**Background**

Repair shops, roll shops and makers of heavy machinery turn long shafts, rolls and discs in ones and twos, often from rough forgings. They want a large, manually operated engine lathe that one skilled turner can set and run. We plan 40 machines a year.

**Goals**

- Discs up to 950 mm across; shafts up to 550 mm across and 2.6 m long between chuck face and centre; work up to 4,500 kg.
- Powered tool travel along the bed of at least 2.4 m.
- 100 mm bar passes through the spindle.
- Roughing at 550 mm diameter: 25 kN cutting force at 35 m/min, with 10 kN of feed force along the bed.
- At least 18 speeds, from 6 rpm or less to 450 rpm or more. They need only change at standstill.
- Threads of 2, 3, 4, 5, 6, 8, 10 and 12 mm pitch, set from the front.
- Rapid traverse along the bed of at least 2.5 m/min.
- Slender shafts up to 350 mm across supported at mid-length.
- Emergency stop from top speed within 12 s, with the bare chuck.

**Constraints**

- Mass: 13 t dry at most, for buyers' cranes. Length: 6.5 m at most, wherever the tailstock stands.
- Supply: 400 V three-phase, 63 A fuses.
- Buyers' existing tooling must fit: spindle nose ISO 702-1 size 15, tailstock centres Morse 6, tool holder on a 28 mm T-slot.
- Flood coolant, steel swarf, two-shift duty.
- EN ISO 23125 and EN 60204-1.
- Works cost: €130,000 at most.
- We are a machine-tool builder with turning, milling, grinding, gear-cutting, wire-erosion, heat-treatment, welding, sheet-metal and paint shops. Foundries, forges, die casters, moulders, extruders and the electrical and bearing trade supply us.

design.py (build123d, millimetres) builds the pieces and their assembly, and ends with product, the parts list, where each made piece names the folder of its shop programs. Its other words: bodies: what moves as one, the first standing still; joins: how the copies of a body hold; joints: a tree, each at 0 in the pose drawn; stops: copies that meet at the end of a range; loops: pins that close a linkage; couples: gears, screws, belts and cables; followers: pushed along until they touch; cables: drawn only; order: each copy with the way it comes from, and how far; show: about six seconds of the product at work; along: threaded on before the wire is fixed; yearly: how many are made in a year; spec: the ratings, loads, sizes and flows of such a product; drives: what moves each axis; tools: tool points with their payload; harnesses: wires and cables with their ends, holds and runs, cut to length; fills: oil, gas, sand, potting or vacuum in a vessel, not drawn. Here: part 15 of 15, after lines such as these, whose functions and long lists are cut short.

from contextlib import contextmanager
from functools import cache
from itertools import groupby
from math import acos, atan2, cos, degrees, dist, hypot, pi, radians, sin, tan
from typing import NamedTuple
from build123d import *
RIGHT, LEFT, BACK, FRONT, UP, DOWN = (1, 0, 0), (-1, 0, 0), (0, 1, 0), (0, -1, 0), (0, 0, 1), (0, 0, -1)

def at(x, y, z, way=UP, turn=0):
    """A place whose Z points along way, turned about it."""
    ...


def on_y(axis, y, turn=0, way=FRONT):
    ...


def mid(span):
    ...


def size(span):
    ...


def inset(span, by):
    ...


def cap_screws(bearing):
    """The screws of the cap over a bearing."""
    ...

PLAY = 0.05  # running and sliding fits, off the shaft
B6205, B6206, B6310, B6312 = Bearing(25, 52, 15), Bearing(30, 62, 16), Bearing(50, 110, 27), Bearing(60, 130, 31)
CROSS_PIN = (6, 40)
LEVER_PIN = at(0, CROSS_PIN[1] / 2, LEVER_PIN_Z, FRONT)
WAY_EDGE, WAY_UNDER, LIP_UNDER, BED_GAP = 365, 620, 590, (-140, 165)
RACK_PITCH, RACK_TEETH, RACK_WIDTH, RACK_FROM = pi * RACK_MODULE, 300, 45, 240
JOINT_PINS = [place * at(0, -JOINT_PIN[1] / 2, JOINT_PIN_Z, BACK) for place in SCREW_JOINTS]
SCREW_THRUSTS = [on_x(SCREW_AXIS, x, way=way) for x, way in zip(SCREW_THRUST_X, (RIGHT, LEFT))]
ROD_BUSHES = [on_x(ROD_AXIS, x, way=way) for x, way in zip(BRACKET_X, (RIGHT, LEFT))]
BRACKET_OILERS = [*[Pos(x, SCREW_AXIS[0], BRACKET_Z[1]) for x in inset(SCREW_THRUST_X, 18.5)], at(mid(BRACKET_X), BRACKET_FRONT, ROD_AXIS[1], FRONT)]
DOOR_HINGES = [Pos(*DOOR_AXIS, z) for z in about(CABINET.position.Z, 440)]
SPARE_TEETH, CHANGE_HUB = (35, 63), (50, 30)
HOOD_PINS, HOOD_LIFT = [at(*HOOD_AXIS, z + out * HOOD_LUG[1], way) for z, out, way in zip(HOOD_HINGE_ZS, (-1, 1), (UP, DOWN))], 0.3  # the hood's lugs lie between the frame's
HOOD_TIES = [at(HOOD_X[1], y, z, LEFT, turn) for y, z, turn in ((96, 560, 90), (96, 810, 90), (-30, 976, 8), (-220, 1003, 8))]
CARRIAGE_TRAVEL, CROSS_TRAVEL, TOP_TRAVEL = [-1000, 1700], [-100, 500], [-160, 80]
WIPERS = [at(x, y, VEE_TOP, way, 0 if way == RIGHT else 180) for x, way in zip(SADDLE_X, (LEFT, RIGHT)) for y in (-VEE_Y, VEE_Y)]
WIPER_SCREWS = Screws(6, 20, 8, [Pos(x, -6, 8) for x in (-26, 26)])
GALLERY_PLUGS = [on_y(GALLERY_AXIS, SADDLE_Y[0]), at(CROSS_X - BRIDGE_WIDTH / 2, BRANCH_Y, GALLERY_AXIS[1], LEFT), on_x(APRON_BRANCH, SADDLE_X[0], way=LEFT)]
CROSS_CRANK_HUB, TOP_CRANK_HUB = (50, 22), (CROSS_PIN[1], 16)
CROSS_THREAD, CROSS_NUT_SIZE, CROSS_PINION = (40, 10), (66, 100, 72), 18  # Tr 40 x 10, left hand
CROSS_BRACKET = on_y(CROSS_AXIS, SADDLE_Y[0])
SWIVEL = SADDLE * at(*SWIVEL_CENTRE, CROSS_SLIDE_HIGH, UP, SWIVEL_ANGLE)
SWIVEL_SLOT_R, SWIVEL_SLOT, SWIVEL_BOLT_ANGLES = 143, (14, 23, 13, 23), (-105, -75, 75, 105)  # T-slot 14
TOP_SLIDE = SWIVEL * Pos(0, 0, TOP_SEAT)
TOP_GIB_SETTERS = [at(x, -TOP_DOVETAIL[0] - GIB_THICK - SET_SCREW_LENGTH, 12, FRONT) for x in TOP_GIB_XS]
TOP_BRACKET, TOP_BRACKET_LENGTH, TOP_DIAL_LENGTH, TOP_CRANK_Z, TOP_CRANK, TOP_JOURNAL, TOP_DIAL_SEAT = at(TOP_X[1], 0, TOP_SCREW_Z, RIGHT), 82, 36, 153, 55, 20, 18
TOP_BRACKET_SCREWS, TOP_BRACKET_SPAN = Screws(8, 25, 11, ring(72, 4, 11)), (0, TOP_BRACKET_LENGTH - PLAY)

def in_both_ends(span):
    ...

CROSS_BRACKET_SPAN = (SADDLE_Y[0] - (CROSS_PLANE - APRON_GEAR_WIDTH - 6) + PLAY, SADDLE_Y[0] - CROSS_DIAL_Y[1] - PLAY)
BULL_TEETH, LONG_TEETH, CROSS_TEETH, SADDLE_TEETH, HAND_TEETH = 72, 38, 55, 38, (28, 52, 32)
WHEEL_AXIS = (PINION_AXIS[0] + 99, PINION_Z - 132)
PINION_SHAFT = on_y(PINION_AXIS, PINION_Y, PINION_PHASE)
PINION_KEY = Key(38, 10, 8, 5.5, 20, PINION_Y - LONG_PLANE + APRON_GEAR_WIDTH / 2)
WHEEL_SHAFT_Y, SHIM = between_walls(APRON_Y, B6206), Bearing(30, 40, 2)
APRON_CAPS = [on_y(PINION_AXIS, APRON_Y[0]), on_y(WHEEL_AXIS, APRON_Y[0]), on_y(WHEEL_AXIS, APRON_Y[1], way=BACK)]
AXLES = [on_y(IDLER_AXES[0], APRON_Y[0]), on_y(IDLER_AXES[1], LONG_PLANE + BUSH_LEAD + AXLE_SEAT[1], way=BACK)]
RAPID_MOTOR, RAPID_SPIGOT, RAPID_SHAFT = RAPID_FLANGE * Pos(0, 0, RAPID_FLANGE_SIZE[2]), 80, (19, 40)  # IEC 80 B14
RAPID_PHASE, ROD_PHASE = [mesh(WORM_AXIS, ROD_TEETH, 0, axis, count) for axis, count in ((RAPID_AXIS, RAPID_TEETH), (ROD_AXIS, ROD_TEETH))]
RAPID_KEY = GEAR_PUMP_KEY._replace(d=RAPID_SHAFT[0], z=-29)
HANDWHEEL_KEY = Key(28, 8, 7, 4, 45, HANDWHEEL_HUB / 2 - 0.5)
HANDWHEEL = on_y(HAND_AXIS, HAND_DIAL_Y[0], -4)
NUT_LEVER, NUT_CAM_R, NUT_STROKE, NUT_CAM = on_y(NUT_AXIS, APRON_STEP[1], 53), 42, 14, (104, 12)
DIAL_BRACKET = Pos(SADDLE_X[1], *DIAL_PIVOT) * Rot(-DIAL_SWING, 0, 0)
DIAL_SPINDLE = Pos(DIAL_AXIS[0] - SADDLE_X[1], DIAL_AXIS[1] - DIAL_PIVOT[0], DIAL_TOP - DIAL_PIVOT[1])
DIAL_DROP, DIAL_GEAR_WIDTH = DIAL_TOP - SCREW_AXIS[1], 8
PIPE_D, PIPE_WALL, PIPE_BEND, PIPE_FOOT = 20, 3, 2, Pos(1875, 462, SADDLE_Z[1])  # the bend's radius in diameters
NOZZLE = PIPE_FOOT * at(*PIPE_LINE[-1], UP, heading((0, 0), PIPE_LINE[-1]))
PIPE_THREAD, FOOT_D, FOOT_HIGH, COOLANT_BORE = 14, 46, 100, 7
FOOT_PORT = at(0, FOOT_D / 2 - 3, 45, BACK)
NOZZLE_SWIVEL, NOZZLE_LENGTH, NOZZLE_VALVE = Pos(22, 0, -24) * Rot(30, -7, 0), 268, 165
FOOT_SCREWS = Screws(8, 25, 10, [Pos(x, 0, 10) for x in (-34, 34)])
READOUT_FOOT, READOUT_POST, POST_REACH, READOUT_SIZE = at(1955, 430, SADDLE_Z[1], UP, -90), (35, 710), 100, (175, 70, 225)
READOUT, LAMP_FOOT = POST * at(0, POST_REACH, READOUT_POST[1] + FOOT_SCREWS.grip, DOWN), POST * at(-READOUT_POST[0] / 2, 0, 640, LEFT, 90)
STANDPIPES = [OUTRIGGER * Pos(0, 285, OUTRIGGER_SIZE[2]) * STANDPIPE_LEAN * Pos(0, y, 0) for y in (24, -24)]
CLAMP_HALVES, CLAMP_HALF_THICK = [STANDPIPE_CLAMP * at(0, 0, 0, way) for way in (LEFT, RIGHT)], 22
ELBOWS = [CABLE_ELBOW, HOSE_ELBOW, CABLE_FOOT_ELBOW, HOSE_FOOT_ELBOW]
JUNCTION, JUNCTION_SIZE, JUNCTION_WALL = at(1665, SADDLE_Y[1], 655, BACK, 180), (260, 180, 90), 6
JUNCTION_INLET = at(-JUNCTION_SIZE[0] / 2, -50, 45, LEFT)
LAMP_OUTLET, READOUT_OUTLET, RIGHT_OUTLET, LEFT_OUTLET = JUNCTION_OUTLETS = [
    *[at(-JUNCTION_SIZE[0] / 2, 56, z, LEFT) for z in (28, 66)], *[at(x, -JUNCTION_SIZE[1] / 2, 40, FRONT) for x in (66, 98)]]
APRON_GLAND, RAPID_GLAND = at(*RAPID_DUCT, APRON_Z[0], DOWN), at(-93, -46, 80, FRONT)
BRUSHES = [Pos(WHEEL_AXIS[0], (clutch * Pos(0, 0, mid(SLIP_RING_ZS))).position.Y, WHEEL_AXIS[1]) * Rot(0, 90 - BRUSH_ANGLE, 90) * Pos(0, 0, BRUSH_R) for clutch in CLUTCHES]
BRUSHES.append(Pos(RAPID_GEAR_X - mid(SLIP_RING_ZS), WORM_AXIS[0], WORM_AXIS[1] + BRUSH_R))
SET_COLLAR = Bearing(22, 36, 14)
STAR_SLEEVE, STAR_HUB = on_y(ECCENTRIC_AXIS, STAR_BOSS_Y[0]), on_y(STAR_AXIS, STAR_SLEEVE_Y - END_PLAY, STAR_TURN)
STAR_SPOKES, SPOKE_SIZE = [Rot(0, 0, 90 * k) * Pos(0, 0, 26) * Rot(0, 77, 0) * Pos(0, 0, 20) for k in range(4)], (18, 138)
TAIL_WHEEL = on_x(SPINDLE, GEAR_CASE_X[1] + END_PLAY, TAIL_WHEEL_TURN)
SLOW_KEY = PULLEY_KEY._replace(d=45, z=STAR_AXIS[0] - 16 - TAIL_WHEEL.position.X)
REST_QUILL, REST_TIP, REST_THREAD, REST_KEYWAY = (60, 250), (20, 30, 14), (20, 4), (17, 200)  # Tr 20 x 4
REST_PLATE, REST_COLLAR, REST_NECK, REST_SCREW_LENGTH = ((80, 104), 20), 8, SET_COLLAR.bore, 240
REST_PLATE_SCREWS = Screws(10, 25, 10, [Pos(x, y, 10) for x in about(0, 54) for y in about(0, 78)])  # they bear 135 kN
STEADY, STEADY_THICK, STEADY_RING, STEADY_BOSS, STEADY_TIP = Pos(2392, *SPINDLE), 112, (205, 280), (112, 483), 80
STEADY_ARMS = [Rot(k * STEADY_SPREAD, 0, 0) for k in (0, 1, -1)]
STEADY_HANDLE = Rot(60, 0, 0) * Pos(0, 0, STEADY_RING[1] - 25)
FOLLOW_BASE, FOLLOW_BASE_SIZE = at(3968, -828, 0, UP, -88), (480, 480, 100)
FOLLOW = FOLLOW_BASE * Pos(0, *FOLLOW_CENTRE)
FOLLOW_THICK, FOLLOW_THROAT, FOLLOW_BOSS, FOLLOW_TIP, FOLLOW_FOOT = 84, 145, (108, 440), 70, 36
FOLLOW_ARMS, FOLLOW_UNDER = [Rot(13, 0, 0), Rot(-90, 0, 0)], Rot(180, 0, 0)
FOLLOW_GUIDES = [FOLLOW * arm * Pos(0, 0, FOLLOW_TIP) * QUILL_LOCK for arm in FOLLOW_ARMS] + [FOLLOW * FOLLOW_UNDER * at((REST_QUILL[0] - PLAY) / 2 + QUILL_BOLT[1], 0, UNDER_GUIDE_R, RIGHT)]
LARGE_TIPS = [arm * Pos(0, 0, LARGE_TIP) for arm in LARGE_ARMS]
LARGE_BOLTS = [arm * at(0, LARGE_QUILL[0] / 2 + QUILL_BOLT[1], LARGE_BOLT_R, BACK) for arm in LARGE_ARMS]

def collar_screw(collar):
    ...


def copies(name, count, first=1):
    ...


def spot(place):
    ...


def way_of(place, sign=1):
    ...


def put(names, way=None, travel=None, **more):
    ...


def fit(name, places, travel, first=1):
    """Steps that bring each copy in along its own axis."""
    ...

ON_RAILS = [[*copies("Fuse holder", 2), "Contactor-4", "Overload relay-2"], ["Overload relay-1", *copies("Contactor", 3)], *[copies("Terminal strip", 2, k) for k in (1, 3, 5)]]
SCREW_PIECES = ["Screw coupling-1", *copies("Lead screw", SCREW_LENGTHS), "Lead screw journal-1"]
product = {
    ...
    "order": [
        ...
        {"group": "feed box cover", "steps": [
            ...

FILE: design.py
            put(["Detent-11", "Detent ball-11"], FRONT, 70),
            put(["Knob-12"], FRONT, 20),
        ]},
        put(["Feed oil riser-1"], path=[[0, -20, 0], [0, 0, -36], [0, -200, 0]]),
        put(["Feed box gasket-1"], FRONT, 40),
        put(["@feed box cover"], FRONT, 320),
        put([*copies("Screw M10x25", 10, 15)], FRONT, 50),
        put(["Sight glass-3"], FRONT, 30),
        # Change gears
        put([*copies("Change gear spacer", 2)], LEFT, 80),
        put([*copies("Change gear seal", 2)], LEFT, 80),
        {"group": "hood frame", "steps": [
            put(["Hood frame-1"]),
            put(["Ammeter-1"], RIGHT, 60),
            put([*copies("Plate screw", 2, 21)], RIGHT, 30),
            put(["Pilot lamp-1"], RIGHT, 55),
            put(["Button nut-7"], LEFT, 45),
            put(["Push button-9"], RIGHT, 55),
            put(["Button nut-16"], LEFT, 45),
            put(["Hood switch-1"], LEFT, 20),
            put(copies("Plate screw", 2, 23), LEFT, 30),
            *fit("Tie mount", HOOD_TIES, 20, 2),
        ]},
        put(["@hood frame"], LEFT, 100),
        put([*copies("Cap screw", 5, 72)], LEFT, 38),
        put(["Quadrant-1"], LEFT, 100),
        put(["Washer M20-2"], LEFT, 60),
        put(["Bolt M20x50-2"], LEFT, 90),
        put(["Key 8x45-1"], UP, 20),
        put(["Change gear 40-1"], LEFT, 80),
        put(["End washer-1"], LEFT, 20),
        put(["Screw M10x25-25"], LEFT, 45),
        put(["Key 8x45-2"], UP, 20),
        put(["Change gear 80-1"], LEFT, 80),
        put(["End washer-2"], LEFT, 20),
        put(["Screw M10x25-26"], LEFT, 45),
        {"group": "change idler", "steps": [
            put(["Change gear 127-1"]),
            put(["Idler bush-2"], LEFT, 40),
        ]},
        put(["@change idler"], LEFT, 50),
        put(["Idler stud-2"], LEFT, 50),
        put(["Screw M16x55-10"], LEFT, 81),
        put(["Stud M20x200-5"], LEFT, 60),
        *[put([f"Change gear {count}-1"], LEFT, 200) for count in SPARE_TEETH],
        put(["Washer M20-3"], LEFT, 70),
        put(["Nut M20-10"], LEFT, 70),
        {"group": "hood", "steps": [
            put(["Change gear hood-1"]),
            put(["Hood magnet-1"], RIGHT, 40),
        ]},
        put(["@hood"], LEFT, 200),
        *fit("Pin 8x50", HOOD_PINS, -55),
        put(["Knob-13"], FRONT, 20),
        put(["Screw M10x25-51"], DOWN, 40),
        # Saddle
        put(["Saddle-1"], UP, 150),
        *fit("Set screw M8", GALLERY_PLUGS, 16, 11),
        put(["Keeper plate-1"], FRONT, 80),
        put(["Keeper plate-2"], FRONT, 80),
        put(["Keeper plate-3"], BACK, 80),
        put(["Keeper plate-4"], BACK, 80),
        put([*copies("Screw M16x35", 12)], DOWN, 61),
        put(["Carriage lock shoe-1"], FRONT, 80),
        put(["Screw M16x100-6"], UP, 170),
        *fit("Way wiper", WIPERS, 20),
        *fit("Screw M6x20", WIPER_SCREWS.on(*WIPERS).places, 32),
        {"group": "saddle gear", "steps": [
            put(["Saddle gear-1"]),
            put(["Idler bush-10"], FRONT, 40),
        ]},
        put(["@saddle gear"], DOWN, 120),
        put(["Saddle gear axle-1"], FRONT, 180),
        # Apron
        {"group": "apron", "steps": [
            put(["Apron-1"]),
            {"group": "worm", "steps": [
                put(["Worm shaft-1"]),
                {"group": "rod clutch", "steps": [put(["Clutch rotor-3", "Clutch drum-3"]), put(["Rod clutch gear-1"], RIGHT, 40)]},
                put(["@rod clutch"], RIGHT, 130),
                put(["Key 10x20-3"], UP, 10),
                put(["Worm shaft gear-1"], RIGHT, 50),
                put(["Bearing 6206 inner ring-3", "Bearing 6206 outer ring-3"], LEFT, 30),
                put(["Worm bearing block-1"], LEFT, 30),
            ]},
            put(["@worm"], path=[[-20, 0, 0], [0, -48, 0], [-20, 0, 0], [0, 0, 420]]),
            put([*copies("Screw M12x35", 2)], BACK, 67),
            put(["Bearing 6206 inner ring-4", "Bearing 6206 outer ring-4"], RIGHT, 40),
            put(["Apron cap-1"], RIGHT, 30),
            put([*copies("Cap screw", 4, 77)], RIGHT, 38),
            {"group": "rapid motor", "steps": [
                put(["Rapid motor-1", "Rapid motor shaft-1"], RIGHT, 60),
                *fit("Key 6x18", [RAPID_MOTOR * Rot(0, 0, RAPID_PHASE) * RAPID_KEY.place], 10, 2),
                put(["Rapid motor flange-1"], LEFT, 60),
                put(copies("Screw M6x20", 4, 9), LEFT, 40),
                put(["Slip hub-1"], LEFT, 55),
                put(["Rapid pinion-1"], LEFT, 55),
            ]},
            put(["@rapid motor"], RIGHT, 60),
            put(copies("Cap screw", 4, 106), RIGHT, 38),
            put(["Rod gear-1"], path=[[0, 8, 2.5], [0, 140, 0]]),
            put(["Rod gear cover-1"], BACK, 20),
            put(copies("Cover screw", 4, 43), BACK, 28),
            put(["Worm wheel-1"], UP, 360),
            {"group": "long feed gear", "steps": [
                put(["Clutch rotor-1", "Clutch drum-1"]),
                put(["Long feed gear-1"], FRONT, 40),
            ]},
            put(["@long feed gear"], UP, 360),
            {"group": "cross feed gear", "steps": [
                put(["Clutch rotor-2", "Clutch drum-2"]),
                put(["Cross feed gear-1"], BACK, 40),
            ]},
            put(["@cross feed gear"], UP, 360),
            put(["Clutch spacer-1"], FRONT, 60),
            put(["Wheel shaft-1"], FRONT, 300),
            *fit("Shim ring", [on_y(WHEEL_AXIS, y, way=way) for y, way in zip(inset(WHEEL_SHAFT_Y, SHIM.width), (FRONT, BACK))], 40),
            put(["Bearing 6206 inner ring-5", "Bearing 6206 outer ring-5"], FRONT, 40),
            put(["Bearing 6206 inner ring-6", "Bearing 6206 outer ring-6"], BACK, 40),
            put(["Pinion bush-1"], BACK, 120),
            put(["Apron bull gear-1"], path=[[-9, 0, 12], [0, 0, 250]]),
            {"group": "cross idler", "steps": [
                put(["Cross idler-1"]),
                put(["Idler bush-3"], FRONT, 40),
            ]},
            put(["@cross idler"], path=[[-9, 0, 12], [0, 0, 250]]),
            {"group": "rack pinion", "steps": [
                put(["Rack pinion-1"]),
                *fit("Key 10x20", [PINION_SHAFT * PINION_KEY.place], 20, 4),
            ]},
            put(["@rack pinion"], BACK, 380),
            put(["Pinion spacer-1"], FRONT, 120),
            put(["Bearing 6206 inner ring-7", "Bearing 6206 outer ring-7"], FRONT, 40),
            *fit("Apron cap", APRON_CAPS, 30, 2),
            *fit("Cap screw", cap_screws(B6206).on(*APRON_CAPS).places, 38, 81),
            {"group": "brushes", "steps": [
                put(["Brush bracket-1"]),
                *fit("Brush holder", BRUSHES, -30),
                *fit("Button nut", BRUSHES, 30, 13),
            ]},
            put(["@brushes"], UP, 300),
            put(copies("Cap screw", 2, 104), UP, 300),
            {"group": "inner hand idler", "steps": [
                put(["Inner hand idler-1"]),
                put(["Idler bush-4"], FRONT, 40),
            ]},
            put(["@inner hand idler"], path=[[0, 40, 0], [0, 0, 250]]),
            {"group": "outer hand idler", "steps": [
                put(["Outer hand idler-1"]),
                put(["Idler bush-5"], FRONT, 40),
            ]},
            put(["@outer hand idler"], path=[[0, -40, 0], [0, 0, 250]]),
            *fit("Idler axle", AXLES, 200),
            {"group": "handwheel shaft", "steps": [
                put(["Handwheel shaft-1"]),
                put(["Handwheel bracket-1"], FRONT, 280),
            ]},
            put(["@handwheel shaft"], FRONT, 170),
            put([*copies("Cap screw", 3, 93)], FRONT, 38),
            put(["Half nut cam-1"], BACK, 320),
            *[step for k in (1, 2) for step in ({"group": f"half nut {k}", "steps": [put([f"Half nut-{k}"]), put([f"Dowel 12x40-{4 + k}"], FRONT, 40)]}, put([f"@half nut {k}"], BACK, 40))],
            put([*copies("Half nut guide", 2)], BACK, 120),
            put([*copies("Screw M8x25", 6, 3)], BACK, 48),
            put(copies("Dowel 12x40", 4, 7), BACK, 50),
            put(["Limit switch-3", "Limit switch plunger-3"], UP, 220),
            put(copies("Scale screw", 2, 9), path=[[0, -40, 0], [0, 0, 200]]),
            *fit("Conduit gland", [APRON_GLAND, RAPID_MOTOR * RAPID_GLAND], 20, 4),
        ]},
        put(["@apron"], path=[[0, 0, -55], [0, -450, 0]]),
        put([*copies("Screw M16x100", 4)], UP, 130),
        {"group": "half nut lever", "steps": [
            put(["Short lever-6"]),
            put(["Stop pin-12"], BACK, 20),
        ]},
        put(["@half nut lever"], FRONT, 60),
        *fit("Lever pin", [NUT_LEVER * LEVER_PIN], 66, 12),
        put(["Detent-12", "Detent ball-12"], FRONT, 70),
        put(["Knob-14"], FRONT, 20),
        put(["Way oil pump-1"], FRONT, 80),
        put([*copies("Screw M6x20", 3, 13)], FRONT, 41),
        put(["Filler cap-2"], LEFT, 30),
        put(["Drain plug-4"], DOWN, 30),
        put(["Sight glass-4"], LEFT, 30),
        put(["Index plate-6", *copies("Rating plate", 2, 2)], FRONT, 12),
        put(copies("Plate screw", 6, 52), FRONT, 12),
        put(["Apron hatch-1"], UP, 20),
        put(copies("Cover screw", 4, 47), UP, 28),
        put(["Carriage dial-1"], FRONT, 140),
        put(["Set screw M8-8"], UP, 70),
        *fit("Key 8x45", [HANDWHEEL * HANDWHEEL_KEY.place], 20, 3),
        put(["Carriage handwheel-1"], FRONT, 60),
        put(["End washer-3"], FRONT, 20),
        put(["Screw M10x25-27"], FRONT, 45),
        # Lead screw and feed rod
        put(["Screw coupling-1"], RIGHT, 80),
        {"group": "lead screw", "steps": [put(SCREW_PIECES[1:2]), *[put([name], RIGHT, 90) for name in SCREW_PIECES[2:]], *fit("Pin 8x50", JOINT_PINS[1:], 80, 7)]},
        put(["@lead screw"], RIGHT, 3700),
        put(["Shear pin-1", "Pin 8x50-6"], UP, 100),
        put(["Rod coupling-1"], RIGHT, 80),
        put(["Feed rod-1"], RIGHT, 4300),
        put(["Shear pin-2", "Pin 8x50-3"], DOWN, 70),
        {"group": "end bracket", "steps": [
            put(["End bracket-1"]),
            put(["Screw bush-1"], LEFT, 130),
            *fit("Idler bush", ROD_BUSHES, -40, 8),
            *fit("Lead screw thrust bearing", SCREW_THRUSTS, -50),
            *fit("Oiler", BRACKET_OILERS, 20, 4),
        ]},
        put(["@end bracket"], RIGHT, 200),
        put([*copies("Screw M16x35", 2, 13)], FRONT, 61),
        put([*copies("Dowel 12x40", 2, 3)], FRONT, 50),
        *[put([name], RIGHT, 50) for name in copies("Lock nut KM10", 2)],
        # Cross slide
        put(["Slide wiper-1"], FRONT, 150),
        put(["Cross nut-1"], UP, 100),
        put(["Cross screw-1"], FRONT, 1300),
        put(["End washer-4"], BACK, 30),
        put(["Screw M10x25-28"], BACK, 45),
        {"group": "cross screw bracket", "steps": [put(["Cross screw bracket-1"]), *fit("Slide screw bearing", [CROSS_BRACKET * place for place in in_both_ends(CROSS_BRACKET_SPAN)], -20)]},
        put(["@cross screw bracket"], FRONT, 400),
        put([*copies("Screw M8x25", 4, 9)], FRONT, 43),
        *[put([name], FRONT, 140) for name in copies("Lock nut KM6", 2)],
        put(["Cross dial-1"], FRONT, 140),
        put(["Set screw M8-9"], UP, 70),
        put(["Cross crank-1"], FRONT, 60),
        put(["Lever pin-13"], RIGHT, 55),
        put(["Handle-1"], FRONT, 25),
        put(["Cross slide-1"], BACK, 1150),
        put(["Cross gib-1"], BACK, 1150),
        put([*copies("Screw M8x25", 3, 31)], UP, 58),
        put(copies("Set screw M8", 3, 14), RIGHT, 40),
        put([*copies("Screw M12x35", 2, 3)], UP, 57),
        put(["Oiler-7"], UP, 20),
        put([*copies("Cover screw", 4, 7)], FRONT, 28),
        put(["Chip cover-1"], UP, 60),
        put([*copies("Cover screw", 3, 11)], BACK, 28),
        put(["Linear scale-1"], RIGHT, 40),
        put([*copies("Scale screw", 2)], RIGHT, 45),
        put(["Scale reader-1"], RIGHT, 40),
        put([*copies("Scale screw", 2, 3)], RIGHT, 45),
        put(["Scale cover-1"], UP, 80),
        put([*copies("Plate screw", 3, 25)], UP, 25),
        # Swivel and top slide
        *[put([f"Swivel bolt-{k + 1}"], UP, 40, turn={"at": spot(SWIVEL), "axis": UP, "angle": -SWIVEL_BOLT_ANGLES[k]}) for k in (0, 1, 3, 2)],
        put(["Swivel-1"], UP, 70),
        put([*copies("Nut M12", 4)], UP, 25),
        put(["Top nut-1"], UP, 100),
        *fit("Top screw", [TOP_SLIDE * TOP_BRACKET], 620),
        {"group": "top screw bracket", "steps": [put(["Top screw bracket-1"]), *fit("Slide screw bearing", [TOP_SLIDE * TOP_BRACKET * place for place in in_both_ends(TOP_BRACKET_SPAN)], -20, 3)]},
        put(["@top screw bracket"], way_of(TOP_SLIDE * TOP_BRACKET), 190),
        *[put([name], way_of(TOP_SLIDE * TOP_BRACKET), 100) for name in copies("Lock nut KM6", 2, 3)],
        *fit("Screw M8x25", TOP_BRACKET_SCREWS.on(TOP_SLIDE * TOP_BRACKET).places, 43, 13),
        put(["Top slide-1"], way_of(TOP_SLIDE * TOP_BRACKET, -1), 620),
        put(["Top gib-1"], way_of(TOP_SLIDE * TOP_BRACKET, -1), 620),
        put([*copies("Screw M8x25", 3, 34)], UP, 170),
        *fit("Set screw M8", [TOP_SLIDE * place for place in TOP_GIB_SETTERS], 30, 17),
        put([*copies("Screw M10x55", 2, 17)], UP, 75),
        put(["Oiler-8"], UP, 20),
        *fit("Top dial", [TOP_SLIDE * TOP_BRACKET * Pos(0, 0, TOP_BRACKET_LENGTH)], 120),
        put(["Set screw M8-10"], UP, 70),
        *fit("Top crank", [TOP_SLIDE * TOP_BRACKET * Pos(0, 0, TOP_CRANK_Z)], 60),
        *fit("Lever pin", [TOP_SLIDE * TOP_BRACKET * Pos(0, 0, TOP_CRANK_Z) * at(-CROSS_PIN[1] / 2, 0, 0, RIGHT)], 50, 25),
        *fit("Handle", [TOP_SLIDE * TOP_BRACKET * Pos(0, 0, TOP_CRANK_Z) * Pos(0, -TOP_CRANK, 0.28 * TOP_CRANK_HUB[0])], 25, 2),
        # Fittings on the carriage
        put(["Screw guard-1"], LEFT, 20),
        put([*copies("Cover screw", 2, 14)], LEFT, 28),
        put(["Motor shield-1"], RIGHT, 60),
        put([*copies("Cap screw", 2, 96)], RIGHT, 38),
        put(["Joystick box-1", "Joystick-1"], RIGHT, 60),
        put([*copies("Screw M6x20", 2, 16)], RIGHT, 36),
        {"group": "carriage buttons", "steps": [
            put(["Carriage button box-1"]),
            put([*copies("Push button", 3, 6)], FRONT, 55),
            put([*copies("Button nut", 3, 8)], BACK, 45),
            put(["Emergency stop button-2"], FRONT, 55),
            put(["Button nut-11"], BACK, 45),
        ]},
        put(["@carriage buttons"], FRONT, 60),
        put([*copies("Screw M6x80", 2, 10)], FRONT, 96),
        put(["Lever pin-26"], RIGHT, 50),

        {"group": "threading dial", "steps": [
            put(["Threading dial bracket-1"]),
            *fit("Threading dial", [DIAL_BRACKET * DIAL_SPINDLE], 300),
            *fit("Threading dial gear", [DIAL_BRACKET * DIAL_SPINDLE * Pos(0, 0, -DIAL_DROP)], -20),
        ]},
        put(["@threading dial"], RIGHT, 40),
        put(["Screw M16x100-5"], RIGHT, 156),
        put(["Pipe foot-1"], UP, 30),
        put([*copies("Screw M8x25", 2, 17)], UP, 43),
        put(["Coolant pipe-1"], UP, 100),
        put(["Coolant nozzle-1", "Coolant valve handle-1"], way_of(NOZZLE * at(0, 0, 0, RIGHT)), 30),
        {"group": "readout post", "steps": [
            put(["Post plate-1"]),
            put(["Readout post-1"], UP, 20),
            put(["Post plate-2"], UP, 20),
        ]},
        put(["@readout post"], UP, 30),
        put(["Readout-1"], UP, 30),
        *fit("Screw M8x25", FOOT_SCREWS.on(READOUT_FOOT, READOUT).places, 43, 19),
        put(["Work lamp-1"], FRONT, 150),
        put([*copies("Screw M8x25", 2, 23)], path=[[-26, 0, 0], [0, 60, 0], [300, 0, 0]]),
        {"group": "standpipes", "steps": [
            put(["Outrigger-1"]),
            *fit("Hose standpipe", [STANDPIPES[1]], 25),
            *fit("Cable standpipe", [STANDPIPES[0]], 25),
            *fit("Pipe clamp half", CLAMP_HALVES, 40),
            *fit("Screw M12x55", [CLAMP_HALVES[0] * Pos(0, 0, CLAMP_HALF_THICK)], 70, 19),
            *fit("Nut M12", [CLAMP_HALVES[1] * Pos(0, 0, CLAMP_HALF_THICK)], 30, 5),
        ]},
        put(["@standpipes"], UP, 30),
        put([*copies("Screw M12x35", 2, 5)], UP, 57),
        *fit("Hose elbow", ELBOWS, 20),
        # Electrics on the carriage
        put(["Tie mount-1"], UP, 20),
        *[step for k, way in enumerate((LEFT, RIGHT)) for step in (
            put([f"Switch bracket-{k + 1}"], path=[[0, 0, -3], [0, 400, 0]]),
            put(copies("Cap screw", 2, 100 + 2 * k), way, 38),
            put([f"Limit switch-{k + 1}", f"Limit switch plunger-{k + 1}"], way, 40),
            put(copies("Scale screw", 2, 5 + 2 * k), way, 45))],
        put(["Scale reader-2"], DOWN, 80),
        put(copies("Scale screw", 2, 11), BACK, 45),
        put(["Junction box-1"], BACK, 100),
        put(copies("Cap screw", 2, 98), BACK, 120),
        put(["DIN rail-5"], BACK, 120),
        put(copies("Plate screw", 2, 50), BACK, 120),
        *[put([name], BACK, 120) for name in ON_RAILS[-1]],
        *fit("Large gland", [JUNCTION * JUNCTION_INLET], 20, 5),
        *fit("Cable gland", [JUNCTION * place for place in JUNCTION_OUTLETS], 20, 6),
        put(["Junction lid-1"], BACK, 20),
        put(copies("Cover screw", 4, 39), BACK, 20),
        {"group": "cabinet door", "steps": [
            put(["Cabinet door-1"]),
            put([*copies("Hinge socket half", 2)], LEFT, 30),
            put(["Standoff-11"], BACK, 20),
            put(["Cover screw-26", "Door seal-1"], FRONT, 30),
            put(["Door lock-1"], BACK, 30),
            put(["Button nut-12"], FRONT, 30),
            put(["Door lock cam-1"], FRONT, 40),
        ]},
        put(["@cabinet door"], path=[[0, 0, 30], [0, 100, 0]], turn={"at": spot(DOOR_HINGES[0]), "axis": UP, "angle": 90}),
        # Steady rest
        put(["Clamp plate-1"], UP, 200, turn={"at": [STEADY.position.X, mid(BED_GAP), LIP_UNDER], "axis": UP, "angle": 90}),
        put(["Stud M20x200-6"], UP, 60),
        {"group": "steady", "steps": [
            put(["Steady base-1"]),
            {"group": "steady front quill", "steps": [
                put(["Rest quill-1"]),
                *fit("Rest tip", [STEADY * STEADY_ARMS[1] * Pos(0, 0, STEADY_TIP)], -30),
            ]},
            put(["@steady front quill"], way_of(STEADY * STEADY_ARMS[1]), 430),
            *fit("Rest screw", [STEADY * STEADY_ARMS[1] * Pos(0, 0, STEADY_BOSS[1])], 250),
            *fit("Steady plate", [STEADY * STEADY_ARMS[1] * Pos(0, 0, STEADY_BOSS[1])], 60),
            *fit("Screw M10x25", REST_PLATE_SCREWS.on(STEADY * STEADY_ARMS[1] * Pos(0, 0, STEADY_BOSS[1])).places, 50, 31),
            *fit("Set collar", [STEADY * STEADY_ARMS[1] * Pos(0, 0, STEADY_BOSS[1] + REST_PLATE[1] + PLAY)], 50),
            *fit("Set screw M6", [STEADY * STEADY_ARMS[1] * Pos(0, 0, STEADY_BOSS[1] + REST_PLATE[1] + PLAY) * collar_screw(SET_COLLAR)], 20, 14),
            put(["Screw M12x35-11"], RIGHT, 40),
            {"group": "steady rear quill", "steps": [
                put(["Rest quill-2"]),
                *fit("Rest tip", [STEADY * STEADY_ARMS[2] * Pos(0, 0, STEADY_TIP)], -30, 2),
            ]},
            put(["@steady rear quill"], way_of(STEADY * STEADY_ARMS[2]), 430),
            *fit("Rest screw", [STEADY * STEADY_ARMS[2] * Pos(0, 0, STEADY_BOSS[1])], 250, 2),
            *fit("Steady plate", [STEADY * STEADY_ARMS[2] * Pos(0, 0, STEADY_BOSS[1])], 60, 2),
            *fit("Screw M10x25", REST_PLATE_SCREWS.on(STEADY * STEADY_ARMS[2] * Pos(0, 0, STEADY_BOSS[1])).places, 50, 35),
            *fit("Set collar", [STEADY * STEADY_ARMS[2] * Pos(0, 0, STEADY_BOSS[1] + REST_PLATE[1] + PLAY)], 50, 2),
            *fit("Set screw M6", [STEADY * STEADY_ARMS[2] * Pos(0, 0, STEADY_BOSS[1] + REST_PLATE[1] + PLAY) * collar_screw(SET_COLLAR)], 20, 15),
            put(["Screw M12x35-12"], RIGHT, 40),
            put(["Swing bolt-1"], UP, 150),
            put(["Dowel 16x100-3"], RIGHT, 110),
            put(["Steady cap-1"], UP, 100),
            put(["Dowel 16x100-4"], RIGHT, 110),
            {"group": "steady top quill", "steps": [
                put(["Rest quill-3"]),
                put(["Rest tip-3"], DOWN, 30),
            ]},
            put(["@steady top quill"], way_of(STEADY), 430),
            put(["Rest screw-3"], UP, 250),
            put(["Steady plate-3"], UP, 60),
            put([*copies("Screw M10x25", 4, 39)], UP, 50),
            put(["Set collar-3"], UP, 50),
            put(["Set screw M6-16"], BACK, 20),
            put(["Screw M12x35-13"], RIGHT, 40),
            *fit("Steady handle", [STEADY * STEADY_HANDLE], 40),
            *fit("Knob", [STEADY * STEADY_HANDLE * Pos(0, 0, 75)], 20, 15),
            put(["Nut M20-9"], UP, 40),
        ]},
        put(["@steady"], UP, 100),
        put(["Washer M20-4"], UP, 40),
        put(["Nut M20-11"], UP, 40),
        # Tailstock
        put([*copies("Clamp plate", 2, 2)], RIGHT, 1050),
        put(["Tailstock base-1"], UP, 60),
        put([*copies("Tailstock stud", 4)], UP, 350),
        {"group": "tailstock body", "steps": [
            put(["Tailstock body-1"]),
            put(["Set collar-4"], DOWN, 60),
            put(["Set screw M6-17"], DOWN, 20),
        ]},
        put(["@tailstock body"], UP, 100),
        put(["Tailstock washer-1"], path=[[0, 0, 50], [0, -200, 0]]),
        put(["Tailstock washer-2"], path=[[0, 0, 50], [0, 200, 0]]),
        put(["Tailstock washer-3"], path=[[0, 0, 50], [0, -200, 0]]),
        put(["Tailstock washer-4"], path=[[0, 0, 50], [0, 200, 0]]),
        put(["Tailstock nut-1"], path=[[0, 0, 50], [0, -200, 0]]),
        put(["Tailstock nut-2"], path=[[0, 0, 50], [0, 200, 0]]),
        put(["Tailstock nut-3"], path=[[0, 0, 50], [0, -200, 0]]),
        put(["Tailstock nut-4"], path=[[0, 0, 50], [0, 200, 0]]),
        put(["Set over screw-1"], FRONT, 300),
        put(["Screw M16x35-15"], UP, 61),
        {"group": "traverse", "steps": [put(["Traverse bracket-1"]), put(["Traverse pinion-1"], BACK, 150)]},
        put(["@traverse"], path=[[0, -RACK_WIDTH, 0], [0, 0, 30], [0, -120, 0]]),
        put(copies("Screw M12x35", 4, 7), path=[[0, -36, 0], [200, 0, 0]]),
        put(["Traverse crank-1"], FRONT, 50),
        put(["Pin 8x50-4"], RIGHT, 60),
        put(["Handle-3"], FRONT, 25),
        put(["Stop pin-13"], UP, 200),
        put(["Lower lock plug-1"], UP, 180),
        {"group": "quill", "steps": [
            put(["Quill-1"]),
            put(["Quill nut-1"], RIGHT, 110),
            put([*copies("Screw M8x25", 4, 25)], RIGHT, 43),
        ]},
        put(["@quill"], RIGHT, 1000),
        put(["Quill key screw-1"], UP, 50),
        put(["Lock stud-1"], UP, 220),
        put(["Upper lock plug-1"], UP, 160),
        put(["Lock lever-1"], UP, 60),
        {"group": "quill screw", "steps": [
            put(["Quill screw-1"]),
            *fit("Key 14x63", [TAIL_WHEEL * SLOW_KEY.place], 20, 4),
            put(["Slow feed wheel-1"], LEFT, 860),
            put(["Set screw M6-18"], UP, 20),
        ]},
        put(["@quill screw"], RIGHT, 790),
        put(["Thrust bearing-1"], RIGHT, 150),
        put(["Gear case-1"], RIGHT, 280),
        put([*copies("Gear case screw", 6)], RIGHT, 200),
        put(copies("Oiler", 3), UP, 20),
        {"group": "slow feed", "steps": [
            put(["Eccentric bush-1"]),
            put(["Idler bush-6"], BACK, 30),
            put(["Idler bush-7"], FRONT, 30),
            put(["Slow feed worm-1"], BACK, 240),
        ]},
        put(["@slow feed"], FRONT, 220),
        put(["Worm sleeve-1"], FRONT, 230),
        put([*copies("Screw M6x80", 3, 12)], FRONT, 98),
        put(["Slow feed lever-1"], path=[[0, 0, -55], [0, -200, 0]]),
        put(["Star hub-1"], FRONT, 60),
        *fit("Pin 8x50", [STAR_HUB * Rot(0, 0, 45) * at(-25, 0, 14, RIGHT)], 90, 5),
        put(["End washer-5"], FRONT, 20),
        put(["Screw M10x25-29"], FRONT, 45),
        *fit("Star spoke", [STAR_HUB * place for place in STAR_SPOKES], 35),
        *fit("Knob", [STAR_HUB * place * Pos(0, 0, SPOKE_SIZE[1]) for place in STAR_SPOKES], 20, 16),
        *fit("Key 8x45", [TAIL_WHEEL * HANDWHEEL_KEY.place], 20, 4),
        put(["Tailstock handwheel-1"], RIGHT, 60),
        put(["End washer-6"], RIGHT, 20),
        put(["Screw M10x25-30"], RIGHT, 45),
        put(["Handle-4"], RIGHT, 25),
        # Follow rest, on the floor
        {"group": "follow rest", "steps": [
            put(["Follow rest base-1"]),
            put([*copies("Follow rest bolt", 3)], way_of(FOLLOW_BASE * at(0, 0, 0, RIGHT)), 340),
            put(["Follow rest-1"], UP, 80),
            put([*copies("Follow rest nut", 3)], UP, 30),
            put(["Short rest quill-1"], UP, 115),
            {"group": "follow top quill", "steps": [
                put(["Rest quill-4"]),
                *fit("Rest tip", [FOLLOW * FOLLOW_ARMS[0] * Pos(0, 0, FOLLOW_TIP)], -30, 4),
            ]},
            put(["@follow top quill"], way_of(FOLLOW * FOLLOW_ARMS[0]), 430),
            *fit("Rest screw", [FOLLOW * FOLLOW_ARMS[0] * Pos(0, 0, FOLLOW_BOSS[1])], 250, 4),
            *fit("Rest plate", [FOLLOW * FOLLOW_ARMS[0] * Pos(0, 0, FOLLOW_BOSS[1])], 60),
            *fit("Screw M10x25", REST_PLATE_SCREWS.on(FOLLOW * FOLLOW_ARMS[0] * Pos(0, 0, FOLLOW_BOSS[1])).places, 50, 43),
            *fit("Set collar", [FOLLOW * FOLLOW_ARMS[0] * Pos(0, 0, FOLLOW_BOSS[1] + REST_PLATE[1] + PLAY)], 50, 5),
            *fit("Set screw M6", [FOLLOW * FOLLOW_ARMS[0] * Pos(0, 0, FOLLOW_BOSS[1] + REST_PLATE[1] + PLAY) * collar_screw(SET_COLLAR)], 20, 19),
            *fit("Screw M12x35", FOLLOW_GUIDES[:1], 40, 14),
            {"group": "follow back quill", "steps": [
                put(["Rest quill-5"]),
                *fit("Rest tip", [FOLLOW * FOLLOW_ARMS[1] * Pos(0, 0, FOLLOW_TIP)], -30, 5),
            ]},
            put(["@follow back quill"], way_of(FOLLOW * FOLLOW_ARMS[1]), 430),
            *fit("Rest screw", [FOLLOW * FOLLOW_ARMS[1] * Pos(0, 0, FOLLOW_BOSS[1])], 250, 5),
            *fit("Rest plate", [FOLLOW * FOLLOW_ARMS[1] * Pos(0, 0, FOLLOW_BOSS[1])], 60, 2),
            *fit("Screw M10x25", REST_PLATE_SCREWS.on(FOLLOW * FOLLOW_ARMS[1] * Pos(0, 0, FOLLOW_BOSS[1])).places, 50, 47),
            *fit("Set collar", [FOLLOW * FOLLOW_ARMS[1] * Pos(0, 0, FOLLOW_BOSS[1] + REST_PLATE[1] + PLAY)], 50, 6),
            put(["Set screw M6-20"], DOWN, 20),
            *fit("Screw M12x35", FOLLOW_GUIDES[1:2], 40, 15),
            put(["Rest tip-6"], UP, 30),
            *fit("Screw M12x35", FOLLOW_GUIDES[2:], 40, 16),
        ]},
        put(["@follow rest"], FRONT, 300),
        # Large steady, on the floor
        {"group": "large steady", "steps": [
            put(["Large steady base-1"]),
            put([*copies("Large steady post", 2)], UP, 30),
            put([*copies("Large steady shoe", 2)], UP, 30),
            put([*copies("Large steady rafter", 2)], UP, 30),
            put(["Large steady head-1"], UP, 220),
            *fit("Large steady quill", [place * Pos(0, 0, REST_TIP[0]) for place in LARGE_TIPS], -130),
            *fit("Rest tip", LARGE_TIPS, -30, 7),
            *fit("Screw M12x35", LARGE_BOLTS, 40, 17),
            put(["Screw M16x100-7"], UP, 110),
        ]},
        put(["@large steady"], BACK, 300),
    ],
    "show": [
        {"move": {"carriage": -550, "spindle": 180}, "seconds": 1.5},
        {"move": {"cross screw": -8640, "quill screw": -9000, "spindle": 400}, "seconds": 1.2},
        {"move": {"carriage": -900, "top screw": -2880, "spindle": 900}, "seconds": 2, "steady": True},
        {"move": {"cross screw": 0, "top screw": 0, "quill screw": 0, "carriage": 0, "spindle": 1080}, "seconds": 1.5},
    ],
    "spec": {
        "grams": 11_800_000,  # without oil and coolant
        "volts": 400,
        "watts": 23_200,
        "flows": [{"of": "water", "bar": 0.5, "in": spot(PIPE_FOOT * FOOT_PORT * Pos(0, 0, -3)), "out": spot(NOZZLE * NOZZLE_SWIVEL * Pos(0, 0, 3 - NOZZLE_LENGTH)),
                   "open": {"coolant valve": 0}, "shut": {"coolant valve": 90}, "bore": COOLANT_BORE - 1}],
        "size": [5825, None, None],
        "mates": [["Chuck body-1", "T-slot 22"], ["Top slide-1", "T-slot 28"], ["Motor plate-1", "IEC 180M base"], ["Quill-1", "MT6 socket"]],
        "work": [{"drive": "carriage", "by": "motor", "out": "carriage", "travel": size(CARRIAGE_TRAVEL), "newtons": 11_800, "rated": 14_000},
                 {"drive": "cross screw", "by": "motor", "out": "cross slide", "travel": size(CROSS_TRAVEL), "newtons": 7600, "rated": 250_000 * CROSS_PINION / CROSS_TEETH}],
        "loads": [{"on": "Top slide-1", "newtons": 30_000, "way": DOWN}, {"on": "Quill-1", "newtons": 24_500, "way": DOWN}, {"joint": "spindle", "newton_metres": 9500}],
    },
}
